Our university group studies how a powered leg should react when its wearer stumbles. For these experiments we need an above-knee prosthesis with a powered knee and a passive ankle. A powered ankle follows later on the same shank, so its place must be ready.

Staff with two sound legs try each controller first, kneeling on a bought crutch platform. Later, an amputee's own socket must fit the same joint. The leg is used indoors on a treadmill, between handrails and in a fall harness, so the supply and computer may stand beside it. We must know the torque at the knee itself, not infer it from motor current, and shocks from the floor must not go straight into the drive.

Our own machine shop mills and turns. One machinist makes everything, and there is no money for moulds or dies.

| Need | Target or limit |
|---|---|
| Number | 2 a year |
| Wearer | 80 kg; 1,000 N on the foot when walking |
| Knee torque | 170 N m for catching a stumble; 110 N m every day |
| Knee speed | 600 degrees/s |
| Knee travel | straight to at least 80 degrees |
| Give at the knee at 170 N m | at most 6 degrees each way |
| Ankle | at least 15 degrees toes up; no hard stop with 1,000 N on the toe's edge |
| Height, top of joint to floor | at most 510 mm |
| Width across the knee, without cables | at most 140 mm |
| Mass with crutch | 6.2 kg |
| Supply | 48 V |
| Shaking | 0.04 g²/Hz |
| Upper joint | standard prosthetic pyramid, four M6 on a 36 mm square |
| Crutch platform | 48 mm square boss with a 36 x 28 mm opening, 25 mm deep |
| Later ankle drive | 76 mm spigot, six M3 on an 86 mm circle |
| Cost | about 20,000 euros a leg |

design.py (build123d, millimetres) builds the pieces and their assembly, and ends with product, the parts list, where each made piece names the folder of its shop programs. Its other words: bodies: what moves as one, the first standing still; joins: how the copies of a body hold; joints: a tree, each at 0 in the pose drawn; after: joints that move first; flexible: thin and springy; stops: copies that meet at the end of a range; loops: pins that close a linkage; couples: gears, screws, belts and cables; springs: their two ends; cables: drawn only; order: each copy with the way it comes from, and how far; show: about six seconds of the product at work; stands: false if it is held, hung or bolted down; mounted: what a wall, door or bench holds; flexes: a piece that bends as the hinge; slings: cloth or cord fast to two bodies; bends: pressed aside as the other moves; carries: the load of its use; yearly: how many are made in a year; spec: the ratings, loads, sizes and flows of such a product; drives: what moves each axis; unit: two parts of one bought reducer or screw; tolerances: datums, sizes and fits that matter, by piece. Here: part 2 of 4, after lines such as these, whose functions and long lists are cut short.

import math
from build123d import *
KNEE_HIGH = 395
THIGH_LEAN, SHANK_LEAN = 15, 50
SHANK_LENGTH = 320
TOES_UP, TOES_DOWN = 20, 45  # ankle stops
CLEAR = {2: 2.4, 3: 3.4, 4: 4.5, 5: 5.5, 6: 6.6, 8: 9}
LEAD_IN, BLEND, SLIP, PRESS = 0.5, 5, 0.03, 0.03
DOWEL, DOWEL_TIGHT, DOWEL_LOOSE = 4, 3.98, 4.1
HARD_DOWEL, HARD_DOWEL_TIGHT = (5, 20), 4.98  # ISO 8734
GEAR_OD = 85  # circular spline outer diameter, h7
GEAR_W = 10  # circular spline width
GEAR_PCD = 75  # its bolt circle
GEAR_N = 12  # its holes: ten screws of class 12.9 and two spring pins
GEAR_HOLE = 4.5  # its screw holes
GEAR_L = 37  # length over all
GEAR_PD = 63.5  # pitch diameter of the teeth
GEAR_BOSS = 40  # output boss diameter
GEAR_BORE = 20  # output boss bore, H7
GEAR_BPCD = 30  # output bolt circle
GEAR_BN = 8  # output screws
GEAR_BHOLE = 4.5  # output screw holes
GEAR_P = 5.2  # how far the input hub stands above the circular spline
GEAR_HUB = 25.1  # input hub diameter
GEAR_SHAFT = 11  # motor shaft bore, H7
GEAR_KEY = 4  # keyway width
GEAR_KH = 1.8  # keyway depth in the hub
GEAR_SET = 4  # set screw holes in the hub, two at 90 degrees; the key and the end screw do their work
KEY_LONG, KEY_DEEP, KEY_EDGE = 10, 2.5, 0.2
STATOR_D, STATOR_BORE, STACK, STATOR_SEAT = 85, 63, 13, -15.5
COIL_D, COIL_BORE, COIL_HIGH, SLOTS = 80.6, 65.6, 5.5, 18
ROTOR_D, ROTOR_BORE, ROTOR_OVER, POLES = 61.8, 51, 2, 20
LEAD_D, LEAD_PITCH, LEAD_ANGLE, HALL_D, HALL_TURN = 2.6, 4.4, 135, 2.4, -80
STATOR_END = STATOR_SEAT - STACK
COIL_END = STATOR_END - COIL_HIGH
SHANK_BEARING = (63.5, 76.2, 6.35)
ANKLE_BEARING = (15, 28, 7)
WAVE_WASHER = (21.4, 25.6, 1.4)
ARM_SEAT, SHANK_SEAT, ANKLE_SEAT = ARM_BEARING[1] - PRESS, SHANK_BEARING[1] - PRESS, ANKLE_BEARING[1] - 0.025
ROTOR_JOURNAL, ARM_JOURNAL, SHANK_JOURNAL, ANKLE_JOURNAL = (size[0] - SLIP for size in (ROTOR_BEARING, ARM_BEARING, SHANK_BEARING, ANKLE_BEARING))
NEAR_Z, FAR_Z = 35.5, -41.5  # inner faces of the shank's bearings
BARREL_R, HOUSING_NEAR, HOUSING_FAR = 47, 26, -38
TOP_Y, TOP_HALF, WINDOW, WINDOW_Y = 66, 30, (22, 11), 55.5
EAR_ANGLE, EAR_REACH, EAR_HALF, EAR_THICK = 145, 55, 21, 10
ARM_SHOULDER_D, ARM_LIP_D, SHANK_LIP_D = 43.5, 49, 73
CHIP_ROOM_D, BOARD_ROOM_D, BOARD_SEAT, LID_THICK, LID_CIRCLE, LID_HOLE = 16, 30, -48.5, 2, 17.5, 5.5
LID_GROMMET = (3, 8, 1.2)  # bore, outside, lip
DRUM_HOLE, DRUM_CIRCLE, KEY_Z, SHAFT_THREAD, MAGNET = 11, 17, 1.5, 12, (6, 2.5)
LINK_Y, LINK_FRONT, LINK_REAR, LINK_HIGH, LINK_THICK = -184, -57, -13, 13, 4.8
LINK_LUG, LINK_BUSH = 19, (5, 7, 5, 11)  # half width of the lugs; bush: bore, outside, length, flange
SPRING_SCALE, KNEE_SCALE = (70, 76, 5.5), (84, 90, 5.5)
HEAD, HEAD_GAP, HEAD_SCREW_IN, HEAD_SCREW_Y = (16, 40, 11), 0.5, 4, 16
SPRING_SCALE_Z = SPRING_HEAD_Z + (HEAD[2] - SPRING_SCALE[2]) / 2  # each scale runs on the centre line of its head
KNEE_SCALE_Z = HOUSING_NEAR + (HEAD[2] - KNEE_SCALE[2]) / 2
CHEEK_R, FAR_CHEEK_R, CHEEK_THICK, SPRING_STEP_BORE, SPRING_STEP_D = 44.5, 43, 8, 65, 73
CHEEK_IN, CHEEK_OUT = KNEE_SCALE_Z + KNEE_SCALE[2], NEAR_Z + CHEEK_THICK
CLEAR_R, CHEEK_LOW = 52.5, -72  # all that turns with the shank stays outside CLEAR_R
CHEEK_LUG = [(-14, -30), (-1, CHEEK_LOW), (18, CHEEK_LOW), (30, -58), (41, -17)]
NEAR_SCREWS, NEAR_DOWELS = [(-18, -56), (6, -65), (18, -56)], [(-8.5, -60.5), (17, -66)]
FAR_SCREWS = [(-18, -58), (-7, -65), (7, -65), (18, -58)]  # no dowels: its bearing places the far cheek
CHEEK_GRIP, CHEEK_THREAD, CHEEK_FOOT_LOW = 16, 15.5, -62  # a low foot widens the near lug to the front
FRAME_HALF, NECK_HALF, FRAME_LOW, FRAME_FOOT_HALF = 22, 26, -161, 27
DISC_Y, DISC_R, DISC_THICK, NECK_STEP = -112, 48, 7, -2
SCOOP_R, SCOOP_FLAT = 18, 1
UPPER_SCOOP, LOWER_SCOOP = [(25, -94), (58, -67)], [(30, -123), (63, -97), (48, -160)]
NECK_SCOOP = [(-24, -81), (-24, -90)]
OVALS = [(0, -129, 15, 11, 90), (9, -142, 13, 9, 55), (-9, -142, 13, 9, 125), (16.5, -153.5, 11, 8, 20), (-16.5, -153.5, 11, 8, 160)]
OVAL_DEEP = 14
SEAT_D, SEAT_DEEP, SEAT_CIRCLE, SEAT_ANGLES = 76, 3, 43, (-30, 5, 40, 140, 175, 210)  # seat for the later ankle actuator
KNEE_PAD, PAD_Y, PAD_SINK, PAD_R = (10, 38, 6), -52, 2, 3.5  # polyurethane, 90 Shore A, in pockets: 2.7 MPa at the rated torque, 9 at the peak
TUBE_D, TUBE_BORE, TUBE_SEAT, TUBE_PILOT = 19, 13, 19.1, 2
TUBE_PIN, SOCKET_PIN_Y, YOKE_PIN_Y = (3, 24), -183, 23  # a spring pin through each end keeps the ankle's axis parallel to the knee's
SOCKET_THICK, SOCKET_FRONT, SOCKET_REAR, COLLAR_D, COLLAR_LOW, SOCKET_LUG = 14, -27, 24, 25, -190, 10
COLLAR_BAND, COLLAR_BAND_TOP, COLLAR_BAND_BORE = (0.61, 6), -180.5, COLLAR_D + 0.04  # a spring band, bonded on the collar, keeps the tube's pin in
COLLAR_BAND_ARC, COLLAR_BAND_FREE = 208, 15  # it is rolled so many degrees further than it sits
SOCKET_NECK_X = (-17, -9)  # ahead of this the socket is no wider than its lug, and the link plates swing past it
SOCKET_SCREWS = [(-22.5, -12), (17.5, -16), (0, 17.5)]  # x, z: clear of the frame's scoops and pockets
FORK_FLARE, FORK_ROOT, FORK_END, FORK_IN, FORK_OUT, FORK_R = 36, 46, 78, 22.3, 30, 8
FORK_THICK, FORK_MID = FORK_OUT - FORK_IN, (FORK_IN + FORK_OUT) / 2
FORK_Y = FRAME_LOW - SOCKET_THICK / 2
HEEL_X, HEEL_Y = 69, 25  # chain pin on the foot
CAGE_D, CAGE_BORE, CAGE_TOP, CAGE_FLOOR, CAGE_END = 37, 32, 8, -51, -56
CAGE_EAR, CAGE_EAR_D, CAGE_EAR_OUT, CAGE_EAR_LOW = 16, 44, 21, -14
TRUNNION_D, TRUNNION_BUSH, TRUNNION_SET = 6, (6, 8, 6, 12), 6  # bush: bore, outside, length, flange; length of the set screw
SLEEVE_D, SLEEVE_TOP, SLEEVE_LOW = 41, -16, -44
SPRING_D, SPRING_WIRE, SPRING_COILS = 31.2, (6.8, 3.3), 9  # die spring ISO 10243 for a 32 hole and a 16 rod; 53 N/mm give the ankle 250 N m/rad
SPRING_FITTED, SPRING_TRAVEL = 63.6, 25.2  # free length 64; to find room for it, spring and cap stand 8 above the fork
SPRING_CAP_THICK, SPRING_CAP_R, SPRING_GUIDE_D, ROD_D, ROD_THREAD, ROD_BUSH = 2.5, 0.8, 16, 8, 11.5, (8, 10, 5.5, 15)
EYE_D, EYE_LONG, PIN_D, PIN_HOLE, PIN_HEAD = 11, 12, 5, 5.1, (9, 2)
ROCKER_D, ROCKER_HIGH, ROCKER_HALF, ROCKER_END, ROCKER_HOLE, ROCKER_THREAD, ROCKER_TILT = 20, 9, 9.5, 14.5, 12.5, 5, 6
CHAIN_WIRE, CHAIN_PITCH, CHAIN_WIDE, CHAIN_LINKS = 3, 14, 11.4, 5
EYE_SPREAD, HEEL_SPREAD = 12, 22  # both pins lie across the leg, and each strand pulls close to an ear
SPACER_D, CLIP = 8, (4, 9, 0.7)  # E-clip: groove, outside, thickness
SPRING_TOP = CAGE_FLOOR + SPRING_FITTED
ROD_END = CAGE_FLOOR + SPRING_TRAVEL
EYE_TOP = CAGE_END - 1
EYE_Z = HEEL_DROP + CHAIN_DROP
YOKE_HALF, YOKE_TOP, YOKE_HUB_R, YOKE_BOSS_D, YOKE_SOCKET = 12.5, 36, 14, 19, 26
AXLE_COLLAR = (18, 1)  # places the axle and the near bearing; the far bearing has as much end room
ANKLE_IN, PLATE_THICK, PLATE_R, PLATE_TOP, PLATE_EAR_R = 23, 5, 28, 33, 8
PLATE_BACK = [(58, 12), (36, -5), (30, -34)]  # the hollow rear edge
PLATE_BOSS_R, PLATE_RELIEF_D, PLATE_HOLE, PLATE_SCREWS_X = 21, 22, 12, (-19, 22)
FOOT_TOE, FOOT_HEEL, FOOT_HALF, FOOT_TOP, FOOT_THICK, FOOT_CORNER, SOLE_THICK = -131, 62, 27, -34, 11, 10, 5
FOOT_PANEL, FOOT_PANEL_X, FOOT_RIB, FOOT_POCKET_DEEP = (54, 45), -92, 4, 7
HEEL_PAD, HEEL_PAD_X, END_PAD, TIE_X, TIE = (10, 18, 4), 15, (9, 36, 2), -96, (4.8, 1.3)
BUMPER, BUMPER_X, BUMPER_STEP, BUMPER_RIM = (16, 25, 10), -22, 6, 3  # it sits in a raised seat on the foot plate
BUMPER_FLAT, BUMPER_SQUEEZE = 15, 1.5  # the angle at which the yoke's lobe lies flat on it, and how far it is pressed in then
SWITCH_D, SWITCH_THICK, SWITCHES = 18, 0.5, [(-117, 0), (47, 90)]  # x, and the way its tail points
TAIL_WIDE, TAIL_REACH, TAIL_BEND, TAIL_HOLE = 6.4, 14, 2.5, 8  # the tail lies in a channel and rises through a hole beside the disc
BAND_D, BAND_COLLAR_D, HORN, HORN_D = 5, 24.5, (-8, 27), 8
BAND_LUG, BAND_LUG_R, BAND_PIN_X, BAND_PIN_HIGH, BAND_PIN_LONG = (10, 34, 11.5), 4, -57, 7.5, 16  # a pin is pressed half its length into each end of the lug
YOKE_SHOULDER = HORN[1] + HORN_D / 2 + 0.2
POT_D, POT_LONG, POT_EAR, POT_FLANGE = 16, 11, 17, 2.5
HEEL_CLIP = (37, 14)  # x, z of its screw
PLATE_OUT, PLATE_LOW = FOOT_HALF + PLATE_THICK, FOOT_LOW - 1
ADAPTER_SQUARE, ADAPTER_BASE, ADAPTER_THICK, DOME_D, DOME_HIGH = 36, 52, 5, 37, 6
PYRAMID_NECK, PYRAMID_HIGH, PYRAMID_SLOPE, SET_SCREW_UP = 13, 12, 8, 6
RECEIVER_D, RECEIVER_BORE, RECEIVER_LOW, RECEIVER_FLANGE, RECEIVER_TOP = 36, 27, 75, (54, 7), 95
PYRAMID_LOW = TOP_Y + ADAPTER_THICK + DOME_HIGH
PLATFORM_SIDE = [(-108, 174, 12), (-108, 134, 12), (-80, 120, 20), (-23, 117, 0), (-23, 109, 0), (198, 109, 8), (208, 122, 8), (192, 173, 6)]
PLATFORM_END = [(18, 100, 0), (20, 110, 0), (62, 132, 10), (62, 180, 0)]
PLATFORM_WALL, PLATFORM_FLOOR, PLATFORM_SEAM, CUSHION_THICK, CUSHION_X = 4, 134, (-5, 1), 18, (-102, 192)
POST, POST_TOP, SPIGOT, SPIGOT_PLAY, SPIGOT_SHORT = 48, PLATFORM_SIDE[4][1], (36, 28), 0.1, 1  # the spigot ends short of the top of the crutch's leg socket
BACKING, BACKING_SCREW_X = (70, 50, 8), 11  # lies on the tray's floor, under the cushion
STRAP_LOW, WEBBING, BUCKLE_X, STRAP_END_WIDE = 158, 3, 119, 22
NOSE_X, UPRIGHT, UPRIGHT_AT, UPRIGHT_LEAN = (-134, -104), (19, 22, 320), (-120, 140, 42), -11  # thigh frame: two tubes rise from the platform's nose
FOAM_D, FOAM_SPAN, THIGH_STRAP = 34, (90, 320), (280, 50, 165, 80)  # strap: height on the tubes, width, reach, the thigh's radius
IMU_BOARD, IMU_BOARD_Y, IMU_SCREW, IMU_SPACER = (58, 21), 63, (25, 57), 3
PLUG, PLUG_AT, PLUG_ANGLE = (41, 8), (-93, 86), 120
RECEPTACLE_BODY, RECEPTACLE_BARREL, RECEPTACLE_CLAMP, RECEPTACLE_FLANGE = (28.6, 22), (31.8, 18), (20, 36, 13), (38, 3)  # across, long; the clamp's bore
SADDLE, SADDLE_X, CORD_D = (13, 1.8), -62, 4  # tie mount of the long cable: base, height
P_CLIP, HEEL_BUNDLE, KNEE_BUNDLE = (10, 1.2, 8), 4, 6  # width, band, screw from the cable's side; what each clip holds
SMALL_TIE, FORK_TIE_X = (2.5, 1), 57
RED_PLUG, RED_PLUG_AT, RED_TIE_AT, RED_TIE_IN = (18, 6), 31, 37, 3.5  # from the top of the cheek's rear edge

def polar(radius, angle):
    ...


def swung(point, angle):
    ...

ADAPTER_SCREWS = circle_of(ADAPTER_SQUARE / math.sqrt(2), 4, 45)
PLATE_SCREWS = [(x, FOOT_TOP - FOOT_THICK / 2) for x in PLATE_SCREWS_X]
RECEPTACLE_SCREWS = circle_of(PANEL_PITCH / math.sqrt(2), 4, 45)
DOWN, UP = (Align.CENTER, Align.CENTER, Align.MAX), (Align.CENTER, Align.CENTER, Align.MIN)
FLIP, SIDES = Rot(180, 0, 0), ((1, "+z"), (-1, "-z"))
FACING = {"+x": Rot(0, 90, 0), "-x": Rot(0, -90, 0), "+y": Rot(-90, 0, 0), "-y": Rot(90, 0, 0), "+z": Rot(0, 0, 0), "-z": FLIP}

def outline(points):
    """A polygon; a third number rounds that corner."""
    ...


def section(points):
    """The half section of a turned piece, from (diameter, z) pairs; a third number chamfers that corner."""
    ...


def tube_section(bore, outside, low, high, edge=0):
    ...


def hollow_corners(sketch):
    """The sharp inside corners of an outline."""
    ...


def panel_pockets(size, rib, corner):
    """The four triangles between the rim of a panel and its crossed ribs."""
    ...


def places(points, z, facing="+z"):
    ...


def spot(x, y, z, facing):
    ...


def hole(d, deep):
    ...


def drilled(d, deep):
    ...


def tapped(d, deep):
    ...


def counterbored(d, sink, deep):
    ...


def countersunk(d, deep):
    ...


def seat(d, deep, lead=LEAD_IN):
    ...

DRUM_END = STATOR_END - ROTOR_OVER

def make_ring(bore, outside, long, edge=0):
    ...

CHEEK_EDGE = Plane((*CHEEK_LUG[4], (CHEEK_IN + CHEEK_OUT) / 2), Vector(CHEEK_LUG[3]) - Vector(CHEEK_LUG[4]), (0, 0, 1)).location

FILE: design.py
def make_near_cheek():
    lug = [(x, y, 4 if y < -50 else 0) for x, y in CHEEK_LUG]
    foot = [(1 - NECK_HALF, lug[0][1]), (1 - NECK_HALF, CHEEK_FOOT_LOW, BLEND), *lug[1:]]
    with BuildPart() as cheek:
        for shape, top in ((lug, CHEEK_OUT), (foot, FRAME_HALF + CHEEK_GRIP)):
            with BuildSketch(Plane.XY.offset(CHEEK_IN)) as plan:
                Circle(CHEEK_R)
                add(outline(shape))
                fillet(hollow_corners(plan.sketch_local), 2 * BLEND)
            extrude(amount=top - CHEEK_IN)
        with BuildSketch(Plane.XY.offset(FRAME_HALF)):  # post down to the frame
            add(outline(foot))
            with Locations((0, CHEEK_LOW)):
                Rectangle(2 * (NECK_HALF - 1), -2 * CHEEK_LOW, mode=Mode.INTERSECT)
            Circle(CLEAR_R, mode=Mode.SUBTRACT)
        extrude(amount=CHEEK_IN - FRAME_HALF)
        revolve(tube_section(SHANK_LIP_D, KNEE_SCALE[0] - 0.05, KNEE_SCALE_Z, CHEEK_IN), Axis.Z)  # seats for the two scales
        revolve(tube_section(SPRING_STEP_BORE, SPRING_STEP_D, CHEEK_OUT, SPRING_SCALE_Z), Axis.Z)
        revolve(tube_section(SPRING_STEP_BORE, SPRING_SCALE[0] - 0.05, SPRING_SCALE_Z, SPRING_SCALE_Z + SPRING_SCALE[2]), Axis.Z)
        with Locations(spot(0, 0, KNEE_SCALE_Z, "-z")):
            seat(SHANK_SEAT, NEAR_Z + SHANK_BEARING[2] - KNEE_SCALE_Z)
            hole(SHANK_LIP_D, NEAR_Z + SHANK_BEARING[2] + 0.8 - KNEE_SCALE_Z)
            hole(SPRING_STEP_BORE, CHEEK_OUT - KNEE_SCALE_Z)
        with Locations(places(NEAR_SCREWS, CHEEK_OUT)):
            counterbored(6, CHEEK_OUT - FRAME_HALF - CHEEK_GRIP, CHEEK_OUT - FRAME_HALF)
        with Locations(CHEEK_EDGE * Pos(RED_TIE_AT, -RED_TIE_IN, (CHEEK_OUT - CHEEK_IN) / 2)):  # for the red plug's tie
            hole(CLEAR[3], CHEEK_OUT - CHEEK_IN)
        with Locations(places(NEAR_DOWELS, CHEEK_OUT)):  # reamed together with the frame
            hole(HARD_DOWEL_TIGHT, CHEEK_OUT - FRAME_HALF)
    return cheek.part


def make_far_cheek():
    face = FAR_Z - CHEEK_THICK
    lug = [(-NECK_HALF + 1, -20), (-NECK_HALF + 1, CHEEK_LOW, 8), (NECK_HALF - 1, CHEEK_LOW, 8), (NECK_HALF - 1, -20)]
    with BuildPart() as cheek:
        with BuildSketch(Plane.XY.offset(face)) as plan:
            Circle(FAR_CHEEK_R)
            add(outline(lug))
            fillet(hollow_corners(plan.sketch_local), 2 * BLEND)
        extrude(amount=CHEEK_THICK)
        with BuildSketch(Plane.XY.offset(FAR_Z)):
            add(outline(lug))
            Circle(CLEAR_R, mode=Mode.SUBTRACT)
        extrude(amount=-FRAME_HALF - FAR_Z)
        with Locations(spot(0, 0, FAR_Z, "+z")):
            seat(SHANK_SEAT, SHANK_BEARING[2])
            hole(SHANK_LIP_D, CHEEK_THICK)
        with Locations(places(FAR_SCREWS, face, "-z")):
            counterbored(6, -FRAME_HALF - face - CHEEK_GRIP, -FRAME_HALF - face)
    return cheek.part


SCOOPS = [([(side * x, y) for x, y in path], DISC_THICK - FRAME_HALF) for side in (-1, 1) for path in (UPPER_SCOOP, LOWER_SCOOP)] + [(NECK_SCOOP, NECK_STEP)]


def scoop(path, floor):
    """The room that a large ball sweeps along a path, open toward the near side."""
    with BuildPart() as room:
        with BuildSketch(Plane.XY.offset(floor)):
            if len(path) == 2:
                SlotCenterPoint(tuple((Vector(path[0]) + Vector(path[1])) / 2), path[1], 2 * (SCOOP_R + SCOOP_FLAT))
            else:
                add(outline(path))
                offset(amount=SCOOP_R + SCOOP_FLAT)
        extrude(amount=FRAME_HALF - floor + 1)
        fillet(room.edges().group_by(Axis.Z)[0], SCOOP_R)
    return room.part


def make_shank_frame():
    with BuildPart() as frame:
        with BuildSketch(Plane.XY.offset(-FRAME_HALF)) as plan:
            with Locations((0, DISC_Y)):
                Circle(DISC_R)
            add(outline([(-NECK_HALF, 0), (NECK_HALF, 0), (NECK_HALF, DISC_Y), (FRAME_FOOT_HALF, DISC_Y - 1), (FRAME_FOOT_HALF, FRAME_LOW), (-FRAME_FOOT_HALF, FRAME_LOW), (-FRAME_FOOT_HALF, DISC_Y - 1), (-NECK_HALF, DISC_Y)]))
            fillet(hollow_corners(plan.sketch_local), 3 * BLEND)
            with Locations((0, 0)):
                Circle(CLEAR_R, mode=Mode.SUBTRACT)
        extrude(amount=2 * FRAME_HALF)
        for path, floor in SCOOPS:
            add(scoop(path, floor), mode=Mode.SUBTRACT)
        with BuildSketch(Plane.XY.offset(FRAME_HALF)):
            for x, y, long, wide, angle in OVALS:
                with Locations((x, y)):
                    SlotOverall(long, wide, rotation=angle)
        extrude(amount=-OVAL_DEEP, mode=Mode.SUBTRACT)
        for side in (-1, 1):  # the pads' pockets run out at the top
            with BuildSketch(Plane.YZ.offset(side * NECK_HALF)):
                with Locations((PAD_Y + KNEE_PAD[0] / 2, 0)):
                    RectangleRounded(2 * KNEE_PAD[0] + 0.2, KNEE_PAD[1] + 0.2, PAD_R)
            extrude(amount=-side * PAD_SINK, mode=Mode.SUBTRACT)
        with Locations(spot(0, DISC_Y, -FRAME_HALF, "-z")):
            hole(SEAT_D, SEAT_DEEP)
        with Locations(places([(x, y + DISC_Y) for x, y in (polar(SEAT_CIRCLE, a) for a in SEAT_ANGLES)], -FRAME_HALF, "-z")):
            hole(CLEAR[3], 2 * FRAME_HALF)
        with Locations(places(NEAR_SCREWS, FRAME_HALF) + places(FAR_SCREWS, -FRAME_HALF, "-z")):
            tapped(6, CHEEK_THREAD)
        with Locations(places(NEAR_DOWELS, FRAME_HALF)):
            drilled(HARD_DOWEL_TIGHT, HARD_DOWEL[1] / 2 + 2)
        with Locations([spot(x, FRAME_LOW, z, "-y") for x, z in SOCKET_SCREWS]):
            tapped(5, 12.5)
        with Locations(spot(0, FRAME_LOW, 0, "-y")):  # the tube's end is the pilot
            seat(TUBE_SEAT, TUBE_PILOT)
    return frame.part


def make_pad(size, corner=1):
    with BuildPart() as pad:
        with BuildSketch():
            RectangleRounded(size[0], size[1], corner)
        extrude(amount=size[2])
    return pad.part


def make_knee_pad():
    return make_pad(KNEE_PAD, PAD_R)


def make_bumper():
    return make_pad(BUMPER, PAD_R)


def make_stop_pad():
    return make_pad(HEEL_PAD)


def make_end_pad():
    return make_pad(END_PAD)


def make_tube_socket():  # in one piece with the heel spring's fork; z runs up the shank from the frame's underside
    half = [(SOCKET_FRONT, LINK_LUG, 8), (SOCKET_NECK_X[0], LINK_LUG, 8), (SOCKET_NECK_X[1], FRAME_HALF, 8), (SOCKET_REAR, FRAME_HALF, FORK_R), (FORK_FLARE, FORK_OUT, FORK_R),
            (FORK_END, FORK_OUT, 2), (FORK_END, FORK_IN, 1), (FORK_ROOT, FORK_IN, FORK_R)]
    with BuildPart() as socket:
        extrude(outline(half + [(x, -y, r) for x, y, r in half[::-1]]), -SOCKET_THICK)
        with BuildSketch(Plane.XY.offset(-SOCKET_THICK)) as plan:
            Circle(COLLAR_D / 2)
            with Locations((LINK_REAR, 0)):
                RectangleRounded(SOCKET_LUG, 2 * LINK_LUG, 1)
            fillet(hollow_corners(plan.sketch_local), 3.5)
        extrude(amount=COLLAR_LOW - FRAME_LOW + SOCKET_THICK)
        with Locations(spot(0, 0, COLLAR_LOW - FRAME_LOW, "-z")):
            seat(TUBE_SEAT, FRAME_LOW - COLLAR_LOW)
        with Locations(places([(x, -z) for x, z in SOCKET_SCREWS], 0)):
            hole(CLEAR[5], SOCKET_THICK)
        for x, y, d in [(LINK_REAR, LINK_Y, LINK_BUSH[0]), (0, SOCKET_PIN_Y, TUBE_PIN[0]), (HEEL_X, FORK_Y, TRUNNION_D)]:
            with Locations(spot(x, FORK_OUT, y - FRAME_LOW, "+y")):
                hole(d, 2 * FORK_OUT)
        with Locations([spot(FORK_END, side * FORK_MID, FORK_Y - FRAME_LOW, "+x") for side in (-1, 1)]):
            hole(3, FORK_END - HEEL_X)
    return socket.part


def make_collar_band():  # open toward the link's lug
    thick, high = COLLAR_BAND
    with BuildPart() as band:
        revolve(tube_section(COLLAR_BAND_BORE, COLLAR_BAND_BORE + 2 * thick, -high, 0), Axis.Z, COLLAR_BAND_ARC)
    return band.part


TUBE_TOP, TUBE_LOW = FRAME_LOW + TUBE_PILOT, YOKE_TOP - YOKE_SOCKET - SHANK_LENGTH
TUBE_PINS_Y = (SOCKET_PIN_Y, YOKE_PIN_Y - SHANK_LENGTH)
BUMPER_LOW, BOSS_HALF = FOOT_TOP + BUMPER_STEP - PAD_SINK, ANKLE_IN - AXLE_COLLAR[1]


def make_ankle_yoke():
    front = [swung((BUMPER_X + side * (BUMPER[0] / 2 + 1), BUMPER_LOW + BUMPER[2] - BUMPER_SQUEEZE), -BUMPER_FLAT) for side in (-1, 1)]
    rear = [swung((HEEL_PAD_X + side * HEEL_PAD[0] / 2, FOOT_TOP + HEEL_PAD[2]), TOES_DOWN) for side in (-1, 1)]
    with BuildPart() as yoke:
        with BuildSketch(Plane.XY.offset(-YOKE_HALF)):  # the two lobes are the ankle's stops
            add(outline([(-YOKE_HALF, YOKE_SHOULDER), (-YOKE_HALF, 6, 8), (*front[0], 0.5), (*front[1], 3), (2, -YOKE_HUB_R - 1, 8), (*rear[0], 0.5), (*rear[1], 0.5), (YOKE_HALF, 10, 8), (YOKE_HALF, YOKE_SHOULDER)]))
        extrude(amount=2 * YOKE_HALF)
        Cylinder(YOKE_BOSS_D / 2, 2 * BOSS_HALF)
        with Locations(HORN):  # the toe band's horns and collar
            Cylinder(HORN_D / 2, 2 * BOSS_HALF)
        with Locations(spot(0, YOKE_SHOULDER, 0, "+y")):
            Cylinder(BAND_COLLAR_D / 2, YOKE_TOP - YOKE_SHOULDER, align=UP)
        with Locations(spot(0, 0, BOSS_HALF, "+z")):
            seat(ANKLE_BEARING[0], 2 * BOSS_HALF, 0.3)
        with Locations(spot(0, YOKE_TOP, 0, "+y")):
            seat(TUBE_SEAT, YOKE_SOCKET)
        with Locations((0, YOKE_PIN_Y, YOKE_HALF)):
            hole(TUBE_PIN[0], 2 * YOKE_HALF)
    return yoke.part


AXLE_HALF = ANKLE_IN + ANKLE_BEARING[2]


def make_ankle_axle():
    with BuildPart() as axle:
        revolve(section([(0, -AXLE_HALF), (ANKLE_JOURNAL, -AXLE_HALF, LEAD_IN), (ANKLE_JOURNAL, BOSS_HALF), (AXLE_COLLAR[0], BOSS_HALF), (AXLE_COLLAR[0], ANKLE_IN), (ANKLE_JOURNAL, ANKLE_IN),
                         (ANKLE_JOURNAL, AXLE_HALF, LEAD_IN), (0, AXLE_HALF)]), Axis.Z)
        with Locations(spot(0, 0, AXLE_HALF, "+z")):
            hole(MAGNET[0] + 0.1, MAGNET[1])
    return axle.part


# ---------------------------------------------------------------- heel spring: z runs up from the trunnions

CAGE_PROFILE = [(CAGE_BORE, CAGE_TOP), (CAGE_EAR_D, CAGE_TOP), (CAGE_EAR_D, SLEEVE_TOP), (CAGE_D, SLEEVE_TOP), (CAGE_D, CAGE_END, 3), (ROD_BUSH[1], CAGE_END, 0.3),
                (ROD_BUSH[1], CAGE_FLOOR), (CAGE_BORE, CAGE_FLOOR)]


def make_spring_cage():
    with BuildPart() as cage:
        revolve(section(CAGE_PROFILE), Axis.Z)
        with BuildSketch(Plane.XY.offset(CAGE_EAR_LOW)):  # leaves two ears with flats on a collar
            Circle(CAGE_EAR_D)
            Rectangle(CAGE_EAR, 2 * CAGE_EAR_OUT, mode=Mode.SUBTRACT)
        extrude(amount=CAGE_TOP - CAGE_EAR_LOW, mode=Mode.SUBTRACT)
        with Locations(spot(0, CAGE_D, 0, "+y")):
            hole(TRUNNION_BUSH[1], 2 * CAGE_D)
    return cage.part


def make_spring_sleeve():  # pressed over a knurl, up to the cage's collar
    return make_ring(CAGE_D - 0.08, SLEEVE_D, SLEEVE_TOP - SLEEVE_LOW, LEAD_IN)


CAP_GRIP, SPRING_CAP_TOP = 15, SPRING_TOP + SPRING_CAP_THICK
SPRING_CAP_PROFILE = [(0, SPRING_CAP_TOP), (CAGE_BORE - 0.6, SPRING_CAP_TOP, LEAD_IN), (CAGE_BORE - 0.6, SPRING_TOP, LEAD_IN), (SPRING_GUIDE_D, SPRING_TOP), (SPRING_GUIDE_D, ROD_END, LEAD_IN), (0, ROD_END)]


def make_spring_cap():  # its stem ends the spring's travel on the cage's floor
    top = SPRING_CAP_TOP
    with BuildPart() as cap:
        revolve(section(SPRING_CAP_PROFILE), Axis.Z)
        root = cap.edges().filter_by(GeomType.CIRCLE).filter_by_position(Axis.Z, SPRING_TOP - 0.1, SPRING_TOP + 0.1).sort_by(SortBy.RADIUS)[0]
        fillet(root, SPRING_CAP_R)  # the flange bends here at every step; the fillet also centres the cap in the spring's bore
        with Locations((0, 0, top)):
            counterbored(5, top - ROD_END - CAP_GRIP, top - ROD_END)
    return cap.part


def make_plunger():
    with BuildPart() as plunger:
        revolve(section([(0, ROD_END), (ROD_D - 0.04, ROD_END, 0.3), (ROD_D - 0.04, EYE_TOP), (EYE_D, EYE_TOP), (EYE_D, EYE_TOP - EYE_LONG, 1), (0, EYE_TOP - EYE_LONG)]), Axis.Z)
        with Locations((0, 0, ROD_END)):
            tapped(5, ROD_THREAD)
        with Locations(spot(EYE_D, 0, EYE_Z, "+x")):
            hole(HARD_DOWEL_TIGHT, 2 * EYE_D)
    return plunger.part


ROCKER_ENDS = [spot(0, 0, side * ROCKER_END, facing) for side, facing in SIDES]
ROCKER_SIDE = [(0, ROCKER_END), (PIN_D, ROCKER_END, 0.3), (PIN_D, ROCKER_HALF, 0.3), (ROCKER_D, ROCKER_HALF, LEAD_IN)]
ROCKER_PROFILE = ROCKER_SIDE + [(d, -z, *edge) for d, z, *edge in ROCKER_SIDE[::-1]]


def make_rocker():  # z runs across the leg; a chain hangs on each journal, behind a washer: 160 MPa of bending at full stroke
    with BuildPart() as rocker:
        revolve(section(ROCKER_PROFILE), Axis.Z)
        Box(2 * ROCKER_D, ROCKER_HIGH, 2 * ROCKER_D, mode=Mode.INTERSECT)
        with Locations(spot(0, ROCKER_HIGH / 2, 0, "+y")):
            hole(ROCKER_HOLE, ROCKER_HIGH)
        with Locations(spot(ROCKER_D, 0, 0, "+x")):
            hole(PIN_HOLE, 2 * ROCKER_D)
        with Locations(ROCKER_ENDS):
            tapped(3, ROCKER_THREAD)
    return rocker.part


TRUNNION_LONG, HEEL_GRIP = FORK_OUT - CAGE_BORE / 2 - 0.2, 2 * PLATE_OUT + 0.4
CLIP_GROOVE, PIN_END = CLIP[2] + 0.1, 2.5  # for an E-clip DIN 6799


def make_trunnion_pin():  # a set screw holds it in the prong, and the cage's bush turns on it: 115 MPa of bending at full stroke
    d, high = PIN_HEAD
    with BuildPart() as pin:
        revolve(section([(0, high), (d, high, LEAD_IN), (d, 0), (TRUNNION_D - SLIP, 0), (TRUNNION_D - SLIP, -TRUNNION_LONG, 0.3), (0, -TRUNNION_LONG)]), Axis.Z)
    return pin.part


def make_heel_pin():
    with BuildPart() as pin:
        revolve(section([(0, PIN_END), (PIN_D, PIN_END, LEAD_IN), (PIN_D, -HEEL_GRIP - PIN_END, LEAD_IN), (0, -HEEL_GRIP - PIN_END)]), Axis.Z)
        for low in (0, -HEEL_GRIP - CLIP_GROOVE):
            revolve(tube_section(CLIP[0], 2 * PIN_D, low, low + CLIP_GROOVE), Axis.Z, mode=Mode.SUBTRACT)
    return pin.part


SPACER_LONG = 2 * (HEEL_SPREAD - CHAIN_WIRE / 2 - 0.8)


def make_chain_spacer():  # keeps the strands apart on the heel pin
    return make_ring(PIN_D + 0.2, SPACER_D, SPACER_LONG)


# ---------------------------------------------------------------- foot

def make_ankle_plate(side):
    ear = Vector(HEEL_X, HEEL_Y)
    low = tuple(ear + Vector(polar(PLATE_EAR_R, -68)))[:2]
    inner, outer = ("-z", "+z") if side > 0 else ("+z", "-z")
    with BuildPart() as plate:
        with BuildSketch(Plane.XY.offset(side * FOOT_HALF)):
            with BuildLine():
                Polyline(PLATE_BACK[2], (PLATE_BACK[2][0], PLATE_LOW), (-PLATE_R - 1, PLATE_LOW), (-PLATE_R - 1, FOOT_TOP), (-PLATE_R + 2, -16), (-PLATE_R, PLATE_TOP - PLATE_R))
                RadiusArc((-PLATE_R, PLATE_TOP - PLATE_R), (0, PLATE_TOP), PLATE_R)
                Line((0, PLATE_TOP), (HEEL_X, PLATE_TOP))
                ThreePointArc((HEEL_X, PLATE_TOP), (HEEL_X + PLATE_EAR_R, HEEL_Y), low)
                Line(low, PLATE_BACK[0])
                ThreePointArc(*PLATE_BACK)
            make_face()
        extrude(amount=side * PLATE_THICK, dir=(0, 0, 1))
        with BuildSketch(Plane.XY.offset(side * FOOT_HALF)):  # the bearing's boss stands on the foot plate
            Circle(PLATE_BOSS_R)
            add(outline([(-PLATE_BOSS_R, 0), (-PLATE_BOSS_R, FOOT_TOP, 2), (PLATE_BOSS_R, FOOT_TOP, 2), (PLATE_BOSS_R, 0)]))
        extrude(amount=side * (ANKLE_IN - FOOT_HALF))
        with Locations(spot(0, 0, side * ANKLE_IN, inner)):
            seat(ANKLE_SEAT, ANKLE_BEARING[2])
            hole(PLATE_RELIEF_D, ANKLE_BEARING[2] + 0.5)
            hole(PLATE_HOLE, PLATE_OUT - ANKLE_IN)
        with Locations(places(PLATE_SCREWS, side * PLATE_OUT, outer)):
            countersunk(5, PLATE_THICK)
        with Locations(spot(HEEL_X, HEEL_Y, side * PLATE_OUT, outer)):
            hole(PIN_HOLE, PLATE_THICK)
        if side > 0:
            with Locations(spot(POT_EAR, 0, PLATE_OUT, outer)):
                hole(3, PLATE_OUT - ANKLE_IN)
    return plate.part


def make_near_ankle_plate():
    return make_ankle_plate(1)


def make_far_ankle_plate():
    return make_ankle_plate(-1)


def footprint():
    return outline([(x, y, FOOT_CORNER) for x, y in [(FOOT_TOE, -FOOT_HALF), (FOOT_HEEL, -FOOT_HALF), (FOOT_HEEL, FOOT_HALF), (FOOT_TOE, FOOT_HALF)]])


SWITCH_PLACES = [Location((x, 0, 0), (0, 0, turn)) for x, turn in SWITCHES]


def make_foot_plate():  # z runs up from its underside
    with BuildPart() as foot:
        extrude(footprint(), FOOT_THICK)
        with BuildSketch(Plane.XY.offset(FOOT_THICK)):
            with Locations((FOOT_PANEL_X, 0)):
                add(panel_pockets(FOOT_PANEL, FOOT_RIB, 3.5))
        extrude(amount=-FOOT_POCKET_DEEP, mode=Mode.SUBTRACT)
        with BuildSketch(Plane.XY.offset(FOOT_THICK)):  # the bumper's seat
            with Locations((BUMPER_X, 0)):
                RectangleRounded(BUMPER[0] + 2 * BUMPER_RIM, BUMPER[1] + 2 * BUMPER_RIM, PAD_R + BUMPER_RIM)
        extrude(amount=BUMPER_STEP)
        with BuildSketch(Plane.XY.offset(FOOT_THICK + BUMPER_STEP)):
            with Locations((BUMPER_X, 0)):
                RectangleRounded(BUMPER[0] + 0.2, BUMPER[1] + 0.2, PAD_R)
        extrude(amount=-PAD_SINK, mode=Mode.SUBTRACT)
        with BuildSketch():
            with Locations(SWITCH_PLACES):
                Circle(SWITCH_D / 2 + 0.5)
                SlotCenterPoint((TAIL_REACH / 2, 0), (TAIL_REACH + 1, 0), TAIL_HOLE + 1)
        extrude(amount=SWITCH_THICK, mode=Mode.SUBTRACT)
        with Locations([place * Pos(TAIL_REACH, 0, FOOT_THICK) for place in SWITCH_PLACES]):
            hole(TAIL_HOLE, FOOT_THICK)
        with BuildSketch(Plane.XY.offset(FOOT_THICK)):  # the toe band's lug
            with Locations((BAND_PIN_X, 0)):
                RectangleRounded(*BAND_LUG[:2], BAND_LUG_R)
        extrude(amount=BAND_LUG[2])
        with Locations(spot(BAND_PIN_X, BAND_LUG[1] / 2, FOOT_THICK + BAND_PIN_HIGH, "+y")):
            hole(DOWEL_TIGHT, BAND_LUG[1])
        with Locations(spot(HEEL_CLIP[0], -HEEL_CLIP[1], FOOT_THICK, "+z")):
            hole(4, FOOT_THICK)
        with Locations([spot(x, side * FOOT_HALF, FOOT_THICK / 2, way) for x in PLATE_SCREWS_X for side, way in ((1, "+y"), (-1, "-y"))]):
            tapped(5, 12.5)
    return foot.part


def make_sole():
    with BuildPart() as sole:
        extrude(footprint(), SOLE_THICK)
    return sole.part


# ---------------------------------------------------------------- bought parts

def hex_socket(across, top, deep):
    with BuildSketch(Plane.XY.offset(top)) as socket:
        RegularPolygon(across / 2, 6, major_radius=False)
    extrude(socket.sketch, -deep, mode=Mode.SUBTRACT)


def shank_points(d, long):
    return [(d, -long, 0.1 * d), (0, -long)]

def make_cap_screw(d, long):  # ISO 4762
    head, key = {2: (3.8, 1.5), 3: (5.5, 2.5), 4: (7, 3), 5: (8.5, 4), 6: (10, 5)}[d]
    with BuildPart() as screw:
        revolve(section([(0, d), (head, d, 0.1 * d), (head, 0), (d, 0), *shank_points(d, long)]), Axis.Z)
        hex_socket(key, d, 0.55 * d)
    return screw.part


def make_button_screw(d, long):  # ISO 7380
    head, key = {3: (5.7, 2), 4: (7.6, 2.5)}[d]
    with BuildPart() as screw:
        revolve(section([(0, 0.55 * d), (0.5 * head, 0.55 * d), (0.85 * head, 0.3 * d), (head, 0.08 * d), (head, 0), (d, 0), *shank_points(d, long)]), Axis.Z)
        hex_socket(key, 0.55 * d, 0.35 * d)
    return screw.part


def make_sunk_screw(d, long):  # ISO 10642
    with BuildPart() as screw:
        revolve(section([(0, 0), (2.24 * d, 0), (d, -0.62 * d), *shank_points(d, long)]), Axis.Z)
        hex_socket({3: 2, 5: 3, 6: 4, 8: 5}[d], 0, 0.4 * d)
    return screw.part


def make_set_screw(d, long):  # ISO 4026
    with BuildPart() as screw:
        revolve(section([(0, 0), (d, 0), (d, -long, 0.6), (0, -long)]), Axis.Z)
        hex_socket(d / 2, 0, 0.55 * d)
    return screw.part


def make_shoulder_screw(d, long, thread, thread_long, head, high):  # ISO 7379
    neck = 0.76 * thread
    with BuildPart() as screw:
        revolve(section([(0, long + high), (head, long + high, 0.4), (head, long), (d - SLIP, long), (d - SLIP, 0), (neck, 0), (neck, -2), (thread, -2), *shank_points(thread, thread_long)]), Axis.Z)
        hex_socket(d / 2, long + high, high / 2)
    return screw.part


def make_lock_nut():  # ISO 10511, M4
    with BuildPart() as nut:
        with BuildSketch():
            RegularPolygon(3.5, 6, major_radius=False)
        extrude(amount=3.2)
        revolve(section([(0, 3.2), (6.6, 3.2), (6.6, 5, 0.5), (0, 5)]), Axis.Z)
        with Locations((0, 0, 5)):
            hole(4, 5)
    return nut.part


def make_spring_pin(d, long):  # ISO 8752, as it sits in its hole
    with BuildPart() as pin:
        revolve(section([(0.6 * d, 0), (d, 0, 0.1 * d), (d, -long, 0.1 * d), (0.6 * d, -long)]), Axis.Z)
        Box(0.12 * d, d, long, align=(Align.CENTER, Align.MAX, Align.MAX), mode=Mode.SUBTRACT)
    return pin.part


def make_shank_tube():  # z runs up from its lower end
    with BuildPart() as tube:
        revolve(tube_section(TUBE_BORE, TUBE_D, 0, TUBE_TOP - TUBE_LOW), Axis.Z)
        with Locations([spot(0, TUBE_D / 2, y - TUBE_LOW, "+y") for y in TUBE_PINS_Y]):
            hole(TUBE_PIN[0], TUBE_D)
    return tube.part


def make_pin(d, long, edge):  # dowel or disc magnet
    with BuildPart() as pin:
        revolve(section([(0, 0), (d, 0, edge), (d, long, edge), (0, long)]), Axis.Z)
    return pin.part


def make_bearing_ring(size, outer):
    bore, outside, wide = size
    land, middle = 0.15 * (outside - bore) * 2, bore + 0.33 * (outside - bore)
    inner = [(bore, 0, 0.2), (bore + land, 0), (bore + land, wide), (bore, wide, 0.2)]
    sealed = [(outside, 0, 0.2), (outside, wide, 0.2), (outside - land, wide), (outside - land, wide - 0.3), (middle, wide - 0.3), (middle, 0.3), (outside - land, 0.3), (outside - land, 0)]
    with BuildPart() as ring:
        revolve(section(sealed if outer else inner), Axis.Z)
    return ring.part


def make_bush(bore, outside, long, flange):
    with BuildPart() as bush:
        revolve(section([(bore, 1), (flange, 1), (flange, 0), (outside, 0), (outside, 1 - long, 0.3), (bore, 1 - long)]), Axis.Z)
    return bush.part


def make_wave_washer():
    bore, outside, high = WAVE_WASHER
    wave = lambda d: Edge.make_spline([(*polar(d / 2, a), (high - 0.3) / 2 * (1 + math.cos(math.radians(3 * a)))) for a in range(0, 360, 10)], periodic=True)
    with BuildPart() as washer:
        extrude(Face.make_surface_from_curves(wave(bore), wave(outside)), amount=0.3, dir=(0, 0, 1))
    return washer.part


def make_heel_spring():
    wide, thick = SPRING_WIRE
    radius, pitch = (SPRING_D - wide) / 2, (SPRING_FITTED - 2 * thick) / (SPRING_COILS - 2)
    with BuildPart() as spring:
        with BuildLine() as path:
            Helix(pitch, SPRING_FITTED - 1.2 * thick, radius, center=(0, 0, 0.6 * thick))
        with BuildSketch(Plane.XZ):
            with Locations((radius, 0.6 * thick)):
                Rectangle(wide - 0.2, thick)
        sweep(path=path.line, is_frenet=True)
        for low in (0, SPRING_FITTED - thick / 2):  # closed and ground ends
            revolve(tube_section(SPRING_D - 2 * wide, SPRING_D, low, low + thick / 2), Axis.Z)
    return spring.part


def make_e_clip():
    groove, outside, thick = CLIP
    with BuildPart() as clip:
        with BuildSketch():
            Circle(outside / 2)
            Circle(groove / 2, mode=Mode.SUBTRACT)
            Rectangle(outside, 0.84 * groove, align=(Align.MIN, Align.CENTER), mode=Mode.SUBTRACT)
        extrude(amount=thick)
    return clip.part


def make_o_ring(bore, cord):
    with BuildPart() as ring:
        Torus((bore + cord) / 2, cord / 2)
    return ring.part


def make_lid_grommet():
    bore, outside, lip = LID_GROMMET
    with BuildPart() as grommet:
        revolve(section([(bore, -lip), (outside, -lip, 0.6), (outside, 0), (LID_HOLE, 0), (LID_HOLE, LID_THICK), (outside, LID_THICK), (outside, LID_THICK + lip, 0.6), (bore, LID_THICK + lip)]), Axis.Z)
    return grommet.part


def make_key():
    with BuildPart() as key:
        with BuildSketch():
            SlotOverall(KEY_LONG, GEAR_KEY)
        extrude(amount=GEAR_KEY)
        chamfer(key.faces().sort_by(Axis.Z)[0].edges() + key.faces().sort_by(Axis.Z)[-1].edges(), KEY_EDGE)
    return key.part


def make_gear_circular_spline():
    with BuildPart() as ring:
        Cylinder(GEAR_OD / 2, GEAR_W, align=(Align.CENTER, Align.CENTER, Align.MIN))
        chamfer(ring.edges().filter_by(GeomType.CIRCLE), 0.01 * GEAR_OD)
        Hole(0.501 * GEAR_PD)  # the fine teeth (0.2 to 1 mm high) are drawn as smooth faces
        with PolarLocations(GEAR_PCD / 2, GEAR_N):
            Hole(GEAR_HOLE / 2)
    return ring.part


def make_gear_flexspline():
    r, t = 0.4965 * GEAR_PD, 0.012 * GEAR_PD  # outside radius and wall of the cup
    low, b = GEAR_P + GEAR_W - GEAR_L, GEAR_BOSS / 2
    with BuildPart() as cup:
        with BuildSketch(Plane.XZ):
            with BuildLine():
                Polyline((0, low), (b, low), (b, low + t / 2), (r - 4 * t, low + t / 2), (r - t / 2, low + 4 * t), (r - t / 2, -t), (r, 0), (r, GEAR_W),
                         (r - 1.5 * t, GEAR_W), (r - 1.5 * t, -t), (r - 1.5 * t, low + 4.5 * t), (r - 4.5 * t, low + 1.5 * t), (b, low + 1.5 * t), (b, low + 7 * t), (0, low + 7 * t), close=True)
            make_face()
        revolve(axis=Axis.Z)
        Hole(GEAR_BORE / 2)
        with PolarLocations(GEAR_BPCD / 2, GEAR_BN):
            Hole(GEAR_BHOLE / 2)
    return cup.part


def make_gear_wave_generator():
    ball, mid = 0.07 * GEAR_PD, 0.41 * GEAR_PD  # balls of the thin bearing and their circle; its ellipse (a few tenths) isn't drawn
    up = (Align.CENTER, Align.CENTER, Align.MAX)
    with BuildPart() as plug:
        with Locations((0, 0, GEAR_W - 0.3)):
            Cylinder(0.475 * GEAR_PD, GEAR_W - 0.3, align=up)
        with BuildSketch(Plane.XY.offset(GEAR_W)):  # gap between the races, where the balls show
            Circle(mid + 0.4 * ball)
            Circle(mid - 0.4 * ball, mode=Mode.SUBTRACT)
        extrude(amount=-GEAR_W / 2, mode=Mode.SUBTRACT)
        with Locations((0, 0, GEAR_W / 2)):
            with PolarLocations(mid, 23):
                Sphere(ball / 2)
        with Locations((0, 0, GEAR_W + GEAR_P)):
            Cylinder(GEAR_HUB / 2, GEAR_W + GEAR_P, align=up)
            Hole(GEAR_SHAFT / 2)
            with Locations((0, GEAR_SHAFT / 4 + GEAR_KH / 2, 0)):
                Box(GEAR_KEY, GEAR_SHAFT / 2 + GEAR_KH, 3 * (GEAR_W + GEAR_P), mode=Mode.SUBTRACT)
        with Locations(Location((0, -GEAR_HUB / 4, GEAR_W + GEAR_P / 2), (90, 0, 0)), Location((GEAR_HUB / 4, 0, GEAR_W + GEAR_P / 2), (0, 90, 0))):
            Cylinder(GEAR_SET / 2, GEAR_HUB / 2, mode=Mode.SUBTRACT)
    return plug.part


def make_stator():
    with BuildPart() as stack:
        revolve(tube_section(STATOR_BORE, STATOR_D, STATOR_END, STATOR_SEAT), Axis.Z)
        with Locations((0, 0, STATOR_END)), PolarLocations(STATOR_BORE / 2, SLOTS):
            Box(2.4, 1.2, STACK, align=UP, mode=Mode.SUBTRACT)
    return stack.part


def make_windings():
    with BuildPart() as coils:
        for face, end in ((STATOR_SEAT, STATOR_SEAT + COIL_HIGH), (STATOR_END, COIL_END)):
            revolve(section([(COIL_BORE, face), (COIL_D, face), (COIL_D, end, 1.6), (COIL_BORE, end, 1.6)]), Axis.Z)
            with Locations((0, 0, end)), PolarLocations((COIL_D + COIL_BORE) / 4, SLOTS):
                Box(10, 1, 1.5 * COIL_HIGH, mode=Mode.SUBTRACT)
    return coils.part


def make_hall_board():
    with BuildPart() as board:
        with BuildSketch(Plane.XY.offset(COIL_END)):
            Circle(COIL_D / 2 - 2)
            Circle(STATOR_BORE / 2 + 0.4, mode=Mode.SUBTRACT)
            Rectangle(STATOR_D, STATOR_D, align=(Align.MIN, Align.CENTER), mode=Mode.SUBTRACT)
        extrude(amount=-1.2)
        with Locations((0, 0, COIL_END)), PolarLocations(STATOR_BORE / 2 + 0.8, 3, 168, 36):
            Box(0.8, 2.8, COIL_HIGH - 0.2, align=UP)
    return board.part


def make_rotor():
    with BuildPart() as rotor:
        revolve(tube_section(ROTOR_BORE, ROTOR_D, DRUM_END, STATOR_SEAT + ROTOR_OVER), Axis.Z)
        with Locations((0, 0, DRUM_END)), PolarLocations(ROTOR_D / 2, POLES):
            Box(6, 0.5, STACK + 2 * ROTOR_OVER, align=UP, mode=Mode.SUBTRACT)
    return rotor.part


def make_read_head(scale, screws, screw_hole):
    face = scale[1] / 2 + HEAD_GAP
    with BuildPart() as head:
        extrude(outline([(face, -HEAD[1] / 2, 1), (face + HEAD[0], -HEAD[1] / 2, 5), (face + HEAD[0], HEAD[1] / 2, 5), (face, HEAD[1] / 2, 1)]), HEAD[2])
        with Locations((face + 12, 3, HEAD[2])):  # recess of the label
            Box(4, 22, 0.8, mode=Mode.SUBTRACT)
        with Locations(places(screws, HEAD[2])):
            hole(screw_hole, HEAD[2])
    return head.part


def make_ankle_encoder():
    with BuildPart() as encoder:
        with BuildSketch():
            Circle(POT_D / 2 + 1)
            with Locations((POT_EAR / 2, 0)):
                SlotCenterToCenter(POT_EAR, 8)
        extrude(amount=POT_FLANGE)
        revolve(section([(0, -1.2), (PLATE_HOLE - 0.05, -1.2), (PLATE_HOLE - 0.05, 0), (POT_D, 0), (POT_D, POT_LONG, 1), (7, POT_LONG), (7, POT_LONG - 0.5), (0, POT_LONG - 0.5)]), Axis.Z)
        with Locations((POT_EAR, 0, POT_FLANGE)):
            hole(CLEAR[3], POT_FLANGE)
    return encoder.part


def make_foot_switch():  # force sensing resistor; its flat tail leaves the rim and is bent up
    back = TAIL_REACH - SWITCH_THICK
    with BuildPart() as switch:
        Cylinder(SWITCH_D / 2, SWITCH_THICK, align=UP)
        with BuildSketch(Plane.XZ):
            add(outline([(0, 0), (TAIL_REACH, 0, TAIL_BEND + SWITCH_THICK), (TAIL_REACH, FOOT_THICK), (back, FOOT_THICK), (back, SWITCH_THICK, TAIL_BEND), (0, SWITCH_THICK)]))
        extrude(amount=TAIL_WIDE / 2, both=True)
    return switch.part


def make_p_clip(cable):  # its screw stands on the origin
    wide, band, reach = P_CLIP[0], P_CLIP[1], P_CLIP[2] + cable / 2
    with BuildPart() as clip:
        with BuildSketch(Plane.XZ):
            with Locations((-reach, cable / 2 + band)):
                Circle(cable / 2 + band)
            with Locations((-reach, 0)):
                Rectangle(reach + wide / 2, 2 * band, align=(Align.MIN, Align.MIN))
            with Locations((-reach, cable / 2 + band)):
                Circle(cable / 2, mode=Mode.SUBTRACT)
        extrude(amount=wide / 2, both=True)
        fillet(clip.edges().filter_by(Axis.Z).group_by(Axis.X)[-1], 0.4 * wide)
        with Locations((0, 0, 2 * band)):
            hole(CLEAR[4], 2 * band)
    return clip.part


def make_chain():
    r = (CHAIN_WIDE - CHAIN_WIRE) / 2
    with BuildPart() as link:
        with BuildLine(Plane.XZ) as path:
            side = (CHAIN_PITCH + CHAIN_WIRE) / 2 - r
            Line((-r, 0), (-r, side))
            ThreePointArc((-r, side), (0, side + r), (r, side))
            Line((r, side), (r, -side))
            ThreePointArc((r, -side), (0, -side - r), (-r, -side))
            Line((-r, -side), (-r, 0))
        with BuildSketch():
            with Locations((-r, 0)):
                Circle(CHAIN_WIRE / 2)
        sweep(path=path.line)
    return Part([Location((0, 0, (PIN_D - CHAIN_PITCH) / 2 + 0.05 - k * (CHAIN_PITCH - 0.01)), (0, 0, 90 * (k % 2))) * link.part.solid() for k in range(CHAIN_LINKS)])


BAND_PIN = (BAND_PIN_X, FOOT_TOP + BAND_PIN_HIGH)
BAND_BACK, BAND_FRONT = (BAND_COLLAR_D + BAND_D) / 2, BAND_PIN_X - (BAND_LUG[0] + BAND_D) / 2
BAND_TOP, BAND_LOW = HORN[1] + (HORN_D + BAND_D) / 2, BAND_PIN[1] - (DOWEL + BAND_D) / 2


def make_toe_band():  # a loop of latex tube from the yoke's collar to the lug on the foot
    horn, pin, wide, span = (HORN_D + BAND_D) / 2, (DOWEL + BAND_D) / 2, (BAND_LUG[1] + BAND_D) / 2, Vector(HORN) - Vector(BAND_PIN)
    lead = math.tan((math.atan2(span.Y, span.X) + math.asin((horn + pin) / span.length)) / 2)
    half = [(BAND_BACK, BAND_TOP, BAND_BACK), (HORN[0] - horn * lead, BAND_TOP, BAND_BACK + 0.7), (BAND_PIN_X + pin * lead, BAND_LOW, wide), (BAND_FRONT, BAND_LOW, wide)]
    bends = [BAND_BACK - 0.5, horn, pin, BAND_LUG_R + BAND_D / 2]
    with BuildPart() as band:
        with BuildLine() as path:
            FilletPolyline(half + [(x, y, -z) for x, y, z in half[::-1]], radius=bends + bends[::-1], close=True)
        with BuildSketch(Plane(path.wire() @ 0, z_dir=path.wire() % 0)):
            Circle(BAND_D / 2)
        sweep(path=path.wire())
    return band.part


def make_toe_tie():
    high = FOOT_THICK + SOLE_THICK
    with BuildPart() as tie:
        with BuildSketch():
            RectangleRounded(2 * (FOOT_HALF + TIE[1]), high + 2 * TIE[1], TIE[1])
            with Locations((FOOT_HALF + 2.8, 1 - high / 2 + 3)):
                RectangleRounded(5.6, 8, 1)
            Rectangle(2 * FOOT_HALF, high, mode=Mode.SUBTRACT)
        extrude(amount=TIE[0] / 2, both=True)
    return tie.part


def make_small_tie(held):  # drawn shut round an outline
    wide, band = SMALL_TIE
    with BuildPart() as tie:
        with BuildSketch(Plane.YZ):
            offset(outline(held), band)
            add(outline(held), mode=Mode.SUBTRACT)
        extrude(amount=wide / 2, both=True)
    return tie.part


def make_fork_tie():  # holds the ankle encoder's cable on the near prong
    y, z = SOCKET_THICK / 2, FORK_THICK / 2
    return make_small_tie([(-y, -z), (y, -z), (y, z), (CORD_D, z + CORD_D), (-CORD_D, z + CORD_D), (-y, z)])


def make_plug_tie():  # through the cheek and round the red plug
    y, z, plug = SMALL_TIE[1] / 2 - RED_TIE_IN, (CHEEK_OUT - CHEEK_IN) / 2, RED_PLUG[1]
    return make_small_tie([(y, -z), (0, -z), (plug, -plug / 2), (plug, plug / 2), (0, z), (y, z)])


def make_tie_mount(bundle):  # a self-adhesive base with its tie drawn shut
    (base, high), (wide, band) = SADDLE, SMALL_TIE
    with BuildPart() as mount:
        with BuildSketch():
            RectangleRounded(base, base, 1)
        extrude(amount=high - band / 2)
        with BuildSketch(Plane.YZ):
            with Locations((0, high + bundle / 2)):
                Circle(bundle / 2 + band)
                Circle(bundle / 2, mode=Mode.SUBTRACT)
        extrude(amount=wide / 2, both=True)
    return mount.part


def make_plug(size):  # a mated pair of single-pole housings
    long, wide = size
    with BuildPart() as plug:
        Box(long, wide, wide)
        chamfer(plug.edges().filter_by(Axis.X), 0.6)
        with Locations((0, 0, wide / 2), (0, 0, -wide / 2)):
            Box(0.6, wide, 0.8, mode=Mode.SUBTRACT)
    return plug.part


def make_receptacle():  # wall receptacle with a cable clamp; the tether's plug locks on its barrel
    (body, deep), (barrel, long), (clamp, end, bore), (flange, thick) = RECEPTACLE_BODY, RECEPTACLE_BARREL, RECEPTACLE_CLAMP, RECEPTACLE_FLANGE
    with BuildPart() as receptacle:
        with BuildSketch():
            RectangleRounded(flange, flange, 4)
        extrude(amount=thick)
        revolve(section([(0, -deep), (bore, -deep), (bore, -end), (clamp, -end, 1), (clamp, -deep), (body, -deep, 2), (body, 0), (barrel, 0), (barrel, thick + long, 1), (body, thick + long),
                         (body, 2 * thick), (0, 2 * thick)]), Axis.Z)
        with Locations(places(RECEPTACLE_SCREWS, thick)):
            hole(CLEAR[3], thick)
    return receptacle.part


DOME_R = ((DOME_D / 2) ** 2 + DOME_HIGH**2) / (2 * DOME_HIGH)


def make_pyramid_adapter():  # z runs up from the housing's top
    with BuildPart() as adapter:
        with Locations((0, 0, ADAPTER_THICK + DOME_HIGH - DOME_R)):
            Sphere(DOME_R)
        split(bisect_by=Plane.XY.offset(ADAPTER_THICK))
        with BuildSketch():
            RectangleRounded(ADAPTER_BASE, ADAPTER_BASE, 6)
        extrude(amount=ADAPTER_THICK)
        for up in (-2, PYRAMID_HIGH):
            with BuildSketch(Plane.XY.offset(PYRAMID_LOW - TOP_Y + up)):
                Rectangle(*[PYRAMID_NECK + 2 * up * math.tan(math.radians(PYRAMID_SLOPE))] * 2)
        loft()
        with Locations(places(ADAPTER_SCREWS, ADAPTER_THICK)):
            countersunk(6, ADAPTER_THICK)
    return adapter.part


SET_SCREW_LONG = 12
SET_SCREW_PLACES = [Rot(0, 0, 90 * k) * Pos(PYRAMID_NECK / 2 + SET_SCREW_UP * math.tan(math.radians(PYRAMID_SLOPE)), 0, PYRAMID_LOW + SET_SCREW_UP - TOP_Y) * Rot(0, 90 + PYRAMID_SLOPE, 0) for k in range(4)]
SET_SCREW_THREAD = (RECEIVER_BORE / 2 - 7, 14)  # from the pyramid's face


def make_receiver():
    top = RECEIVER_TOP - TOP_Y
    flange = top - RECEIVER_FLANGE[1]
    with BuildPart() as receiver:
        with BuildSketch(Plane.XY.offset(RECEIVER_LOW - TOP_Y - 1)):
            Circle(RECEIVER_D / 2)
            with PolarLocations(0, 2, angular_range=180):
                RectangleRounded(RECEIVER_D + 6, 14, 2)
        extrude(amount=flange - RECEIVER_LOW + TOP_Y + 1)
        with BuildSketch(Plane.XY.offset(flange)):
            RectangleRounded(RECEIVER_FLANGE[0], RECEIVER_FLANGE[0], 6)
        extrude(amount=RECEIVER_FLANGE[1])
        with Locations((0, 0, top)):
            hole(RECEIVER_BORE, top)
        with Locations((0, 0, ADAPTER_THICK + DOME_HIGH - DOME_R)):
            Sphere(DOME_R, mode=Mode.SUBTRACT)
        with Locations([place * Pos(0, 0, 20) for place in SET_SCREW_PLACES]):
            hole(8, 20)
        with Locations(places(ADAPTER_SCREWS, flange, "-z")):
            countersunk(6, RECEIVER_FLANGE[1])
    return receiver.part


UPRIGHT_FOOT = Pos(*UPRIGHT_AT[:2], 0) * Rot(0, 0, UPRIGHT_LEAN) * FACING["+y"]
UPRIGHTS = [UPRIGHT_FOOT * Pos(0, side * UPRIGHT_AT[2], 0) for side in (-1, 1)]


def make_platform():
    end = PLATFORM_END + [(-z, y, r) for z, y, r in PLATFORM_END[::-1]]
    half, top = PLATFORM_END[-1][0], PLATFORM_SIDE[0][1]
    inside = half - PLATFORM_WALL
    with BuildPart() as platform:
        extrude(outline(PLATFORM_SIDE), 2 * inside, both=True)
        extrude(Rot(0, 90, 0) * outline(end), 250, both=True, mode=Mode.INTERSECT)
        extrude(Rot(0, 90, 0) * outline([(-inside, 200), (-inside + 2, PLATFORM_FLOOR, 8), (inside - 2, PLATFORM_FLOOR, 8), (inside, 200)]), 250, both=True, mode=Mode.SUBTRACT)
        extrude(outline([(NOSE_X[0], PLATFORM_FLOOR, 8), (NOSE_X[1], PLATFORM_FLOOR), (NOSE_X[1], top, 4), (NOSE_X[0], top, 8)]), half - 1, both=True)
        with Locations(UPRIGHTS):
            Cylinder(UPRIGHT[1] / 2, UPRIGHT[2], align=UP, mode=Mode.SUBTRACT)
        with Locations([(PLATFORM_SEAM[0], top, side * half) for side in (-1, 1)]):
            Box(PLATFORM_SEAM[1], top, 2 * PLATFORM_SEAM[1], mode=Mode.SUBTRACT)
        with BuildSketch(Plane.XZ.offset(-POST_TOP)):  # the leg socket
            RectangleRounded(POST, POST, 4)
        extrude(amount=POST_TOP - PLATFORM_SIDE[3][1] - 2)
        with BuildSketch(Plane.XZ.offset(-POST_TOP)):
            RectangleRounded(*SPIGOT, 4)
        extrude(amount=POST_TOP - PLATFORM_FLOOR, mode=Mode.SUBTRACT)
    return platform.part


def make_cushion():
    half = PLATFORM_END[-1][0] - PLATFORM_WALL - 3
    with BuildPart() as cushion:
        with Locations((sum(CUSHION_X) / 2, PLATFORM_FLOOR + CUSHION_THICK / 2, 0)):
            Box(CUSHION_X[1] - CUSHION_X[0], CUSHION_THICK, 2 * half)
        fillet(cushion.edges(), 8)
        with Locations(spot(0, PLATFORM_FLOOR, 0, "+y")):  # the foam gives way to the backing plate
            Box(*BACKING, align=UP, mode=Mode.SUBTRACT)
    return cushion.part


def make_crutch_strap(strap, loose_end):
    half, (wide, high), (turn, path) = PLATFORM_END[-1][0], strap[2:], loose_end
    with BuildPart() as band:
        with BuildSketch(Plane.YZ):
            add(outline([(0, -half - WEBBING), (high, -half - WEBBING, half), (high, half + WEBBING, half), (0, half + WEBBING)]))
            add(outline([(0, -half), (high - WEBBING, -half, half - WEBBING), (high - WEBBING, half, half - WEBBING), (0, half)]), mode=Mode.SUBTRACT)
        extrude(amount=wide / 2, both=True)
        with BuildSketch(Plane(Pos(0, high, 0) * Rot(0, turn, 0))):
            with BuildLine():
                FilletPolyline(*path, radius=STRAP_END_WIDE / 2)
                offset(amount=WEBBING / 3, side=Side.BOTH)
            make_face()
        extrude(amount=STRAP_END_WIDE / 2, both=True)
    return band.part


def make_thigh_strap():  # round both tubes and the wearer's thigh
    _, wide, reach, thigh = THIGH_STRAP
    r, half = FOAM_D / 2, UPRIGHT_AT[2] + FOAM_D / 2
    loop = outline([(-r, -half, r), (reach, -thigh, thigh - 2 * BLEND), (reach, thigh, thigh - 2 * BLEND), (-r, half, r)])
    with BuildPart() as band:
        with BuildSketch():
            offset(loop, WEBBING)
            add(loop, mode=Mode.SUBTRACT)
        extrude(amount=wide / 2, both=True)
    return band.part


def make_buckle():
    with BuildPart() as buckle:
        with BuildSketch():
            add(outline([(-21, 24, 2), (-25, 0, 3), (-11, -25, 4), (11, -25, 4), (25, 0, 3), (21, 24, 2)]))
            with Locations((0, 16)):
                Rectangle(34, 8, mode=Mode.SUBTRACT)
        extrude(amount=6)
        with BuildSketch(Plane.XY.offset(6)):
            with Locations((0, -7)):
                RectangleRounded(22, 22, 2)
                RectangleRounded(16, 16, 1, mode=Mode.SUBTRACT)
        extrude(amount=-3, mode=Mode.SUBTRACT)
    return buckle.part


# ---------------------------------------------------------------- frames

KNEE = Pos(0, 0, KNEE_HIGH) * Rot(90, 0, 0)
THIGH, SHANK = KNEE * Rot(0, 0, THIGH_LEAN), KNEE * Rot(0, 0, SHANK_LEAN)
ANKLE = SHANK * Pos(0, -SHANK_LENGTH, 0)
MOTOR, KNEE_HEAD = THIGH * Rot(0, 0, LEAD_ANGLE), THIGH * Rot(0, 0, EAR_ANGLE) * Pos(0, 0, HOUSING_NEAR)
TOP, IMU = THIGH * spot(0, TOP_Y, 0, "+y"), THIGH * Pos(0, IMU_BOARD_Y, -HOUSING_NEAR - IMU_SPACER) * Rot(0, 180, 0)
PLUGS = THIGH * Pos(*PLUG_AT, 10) * Rot(0, 0, PLUG_ANGLE)
CRUTCH_POST, BACKING_PLATE = (THIGH * spot(0, y, 0, "+y") for y in (RECEIVER_TOP, PLATFORM_FLOOR))
PANEL = THIGH * spot(POST / 2, 0, 0, "+x")
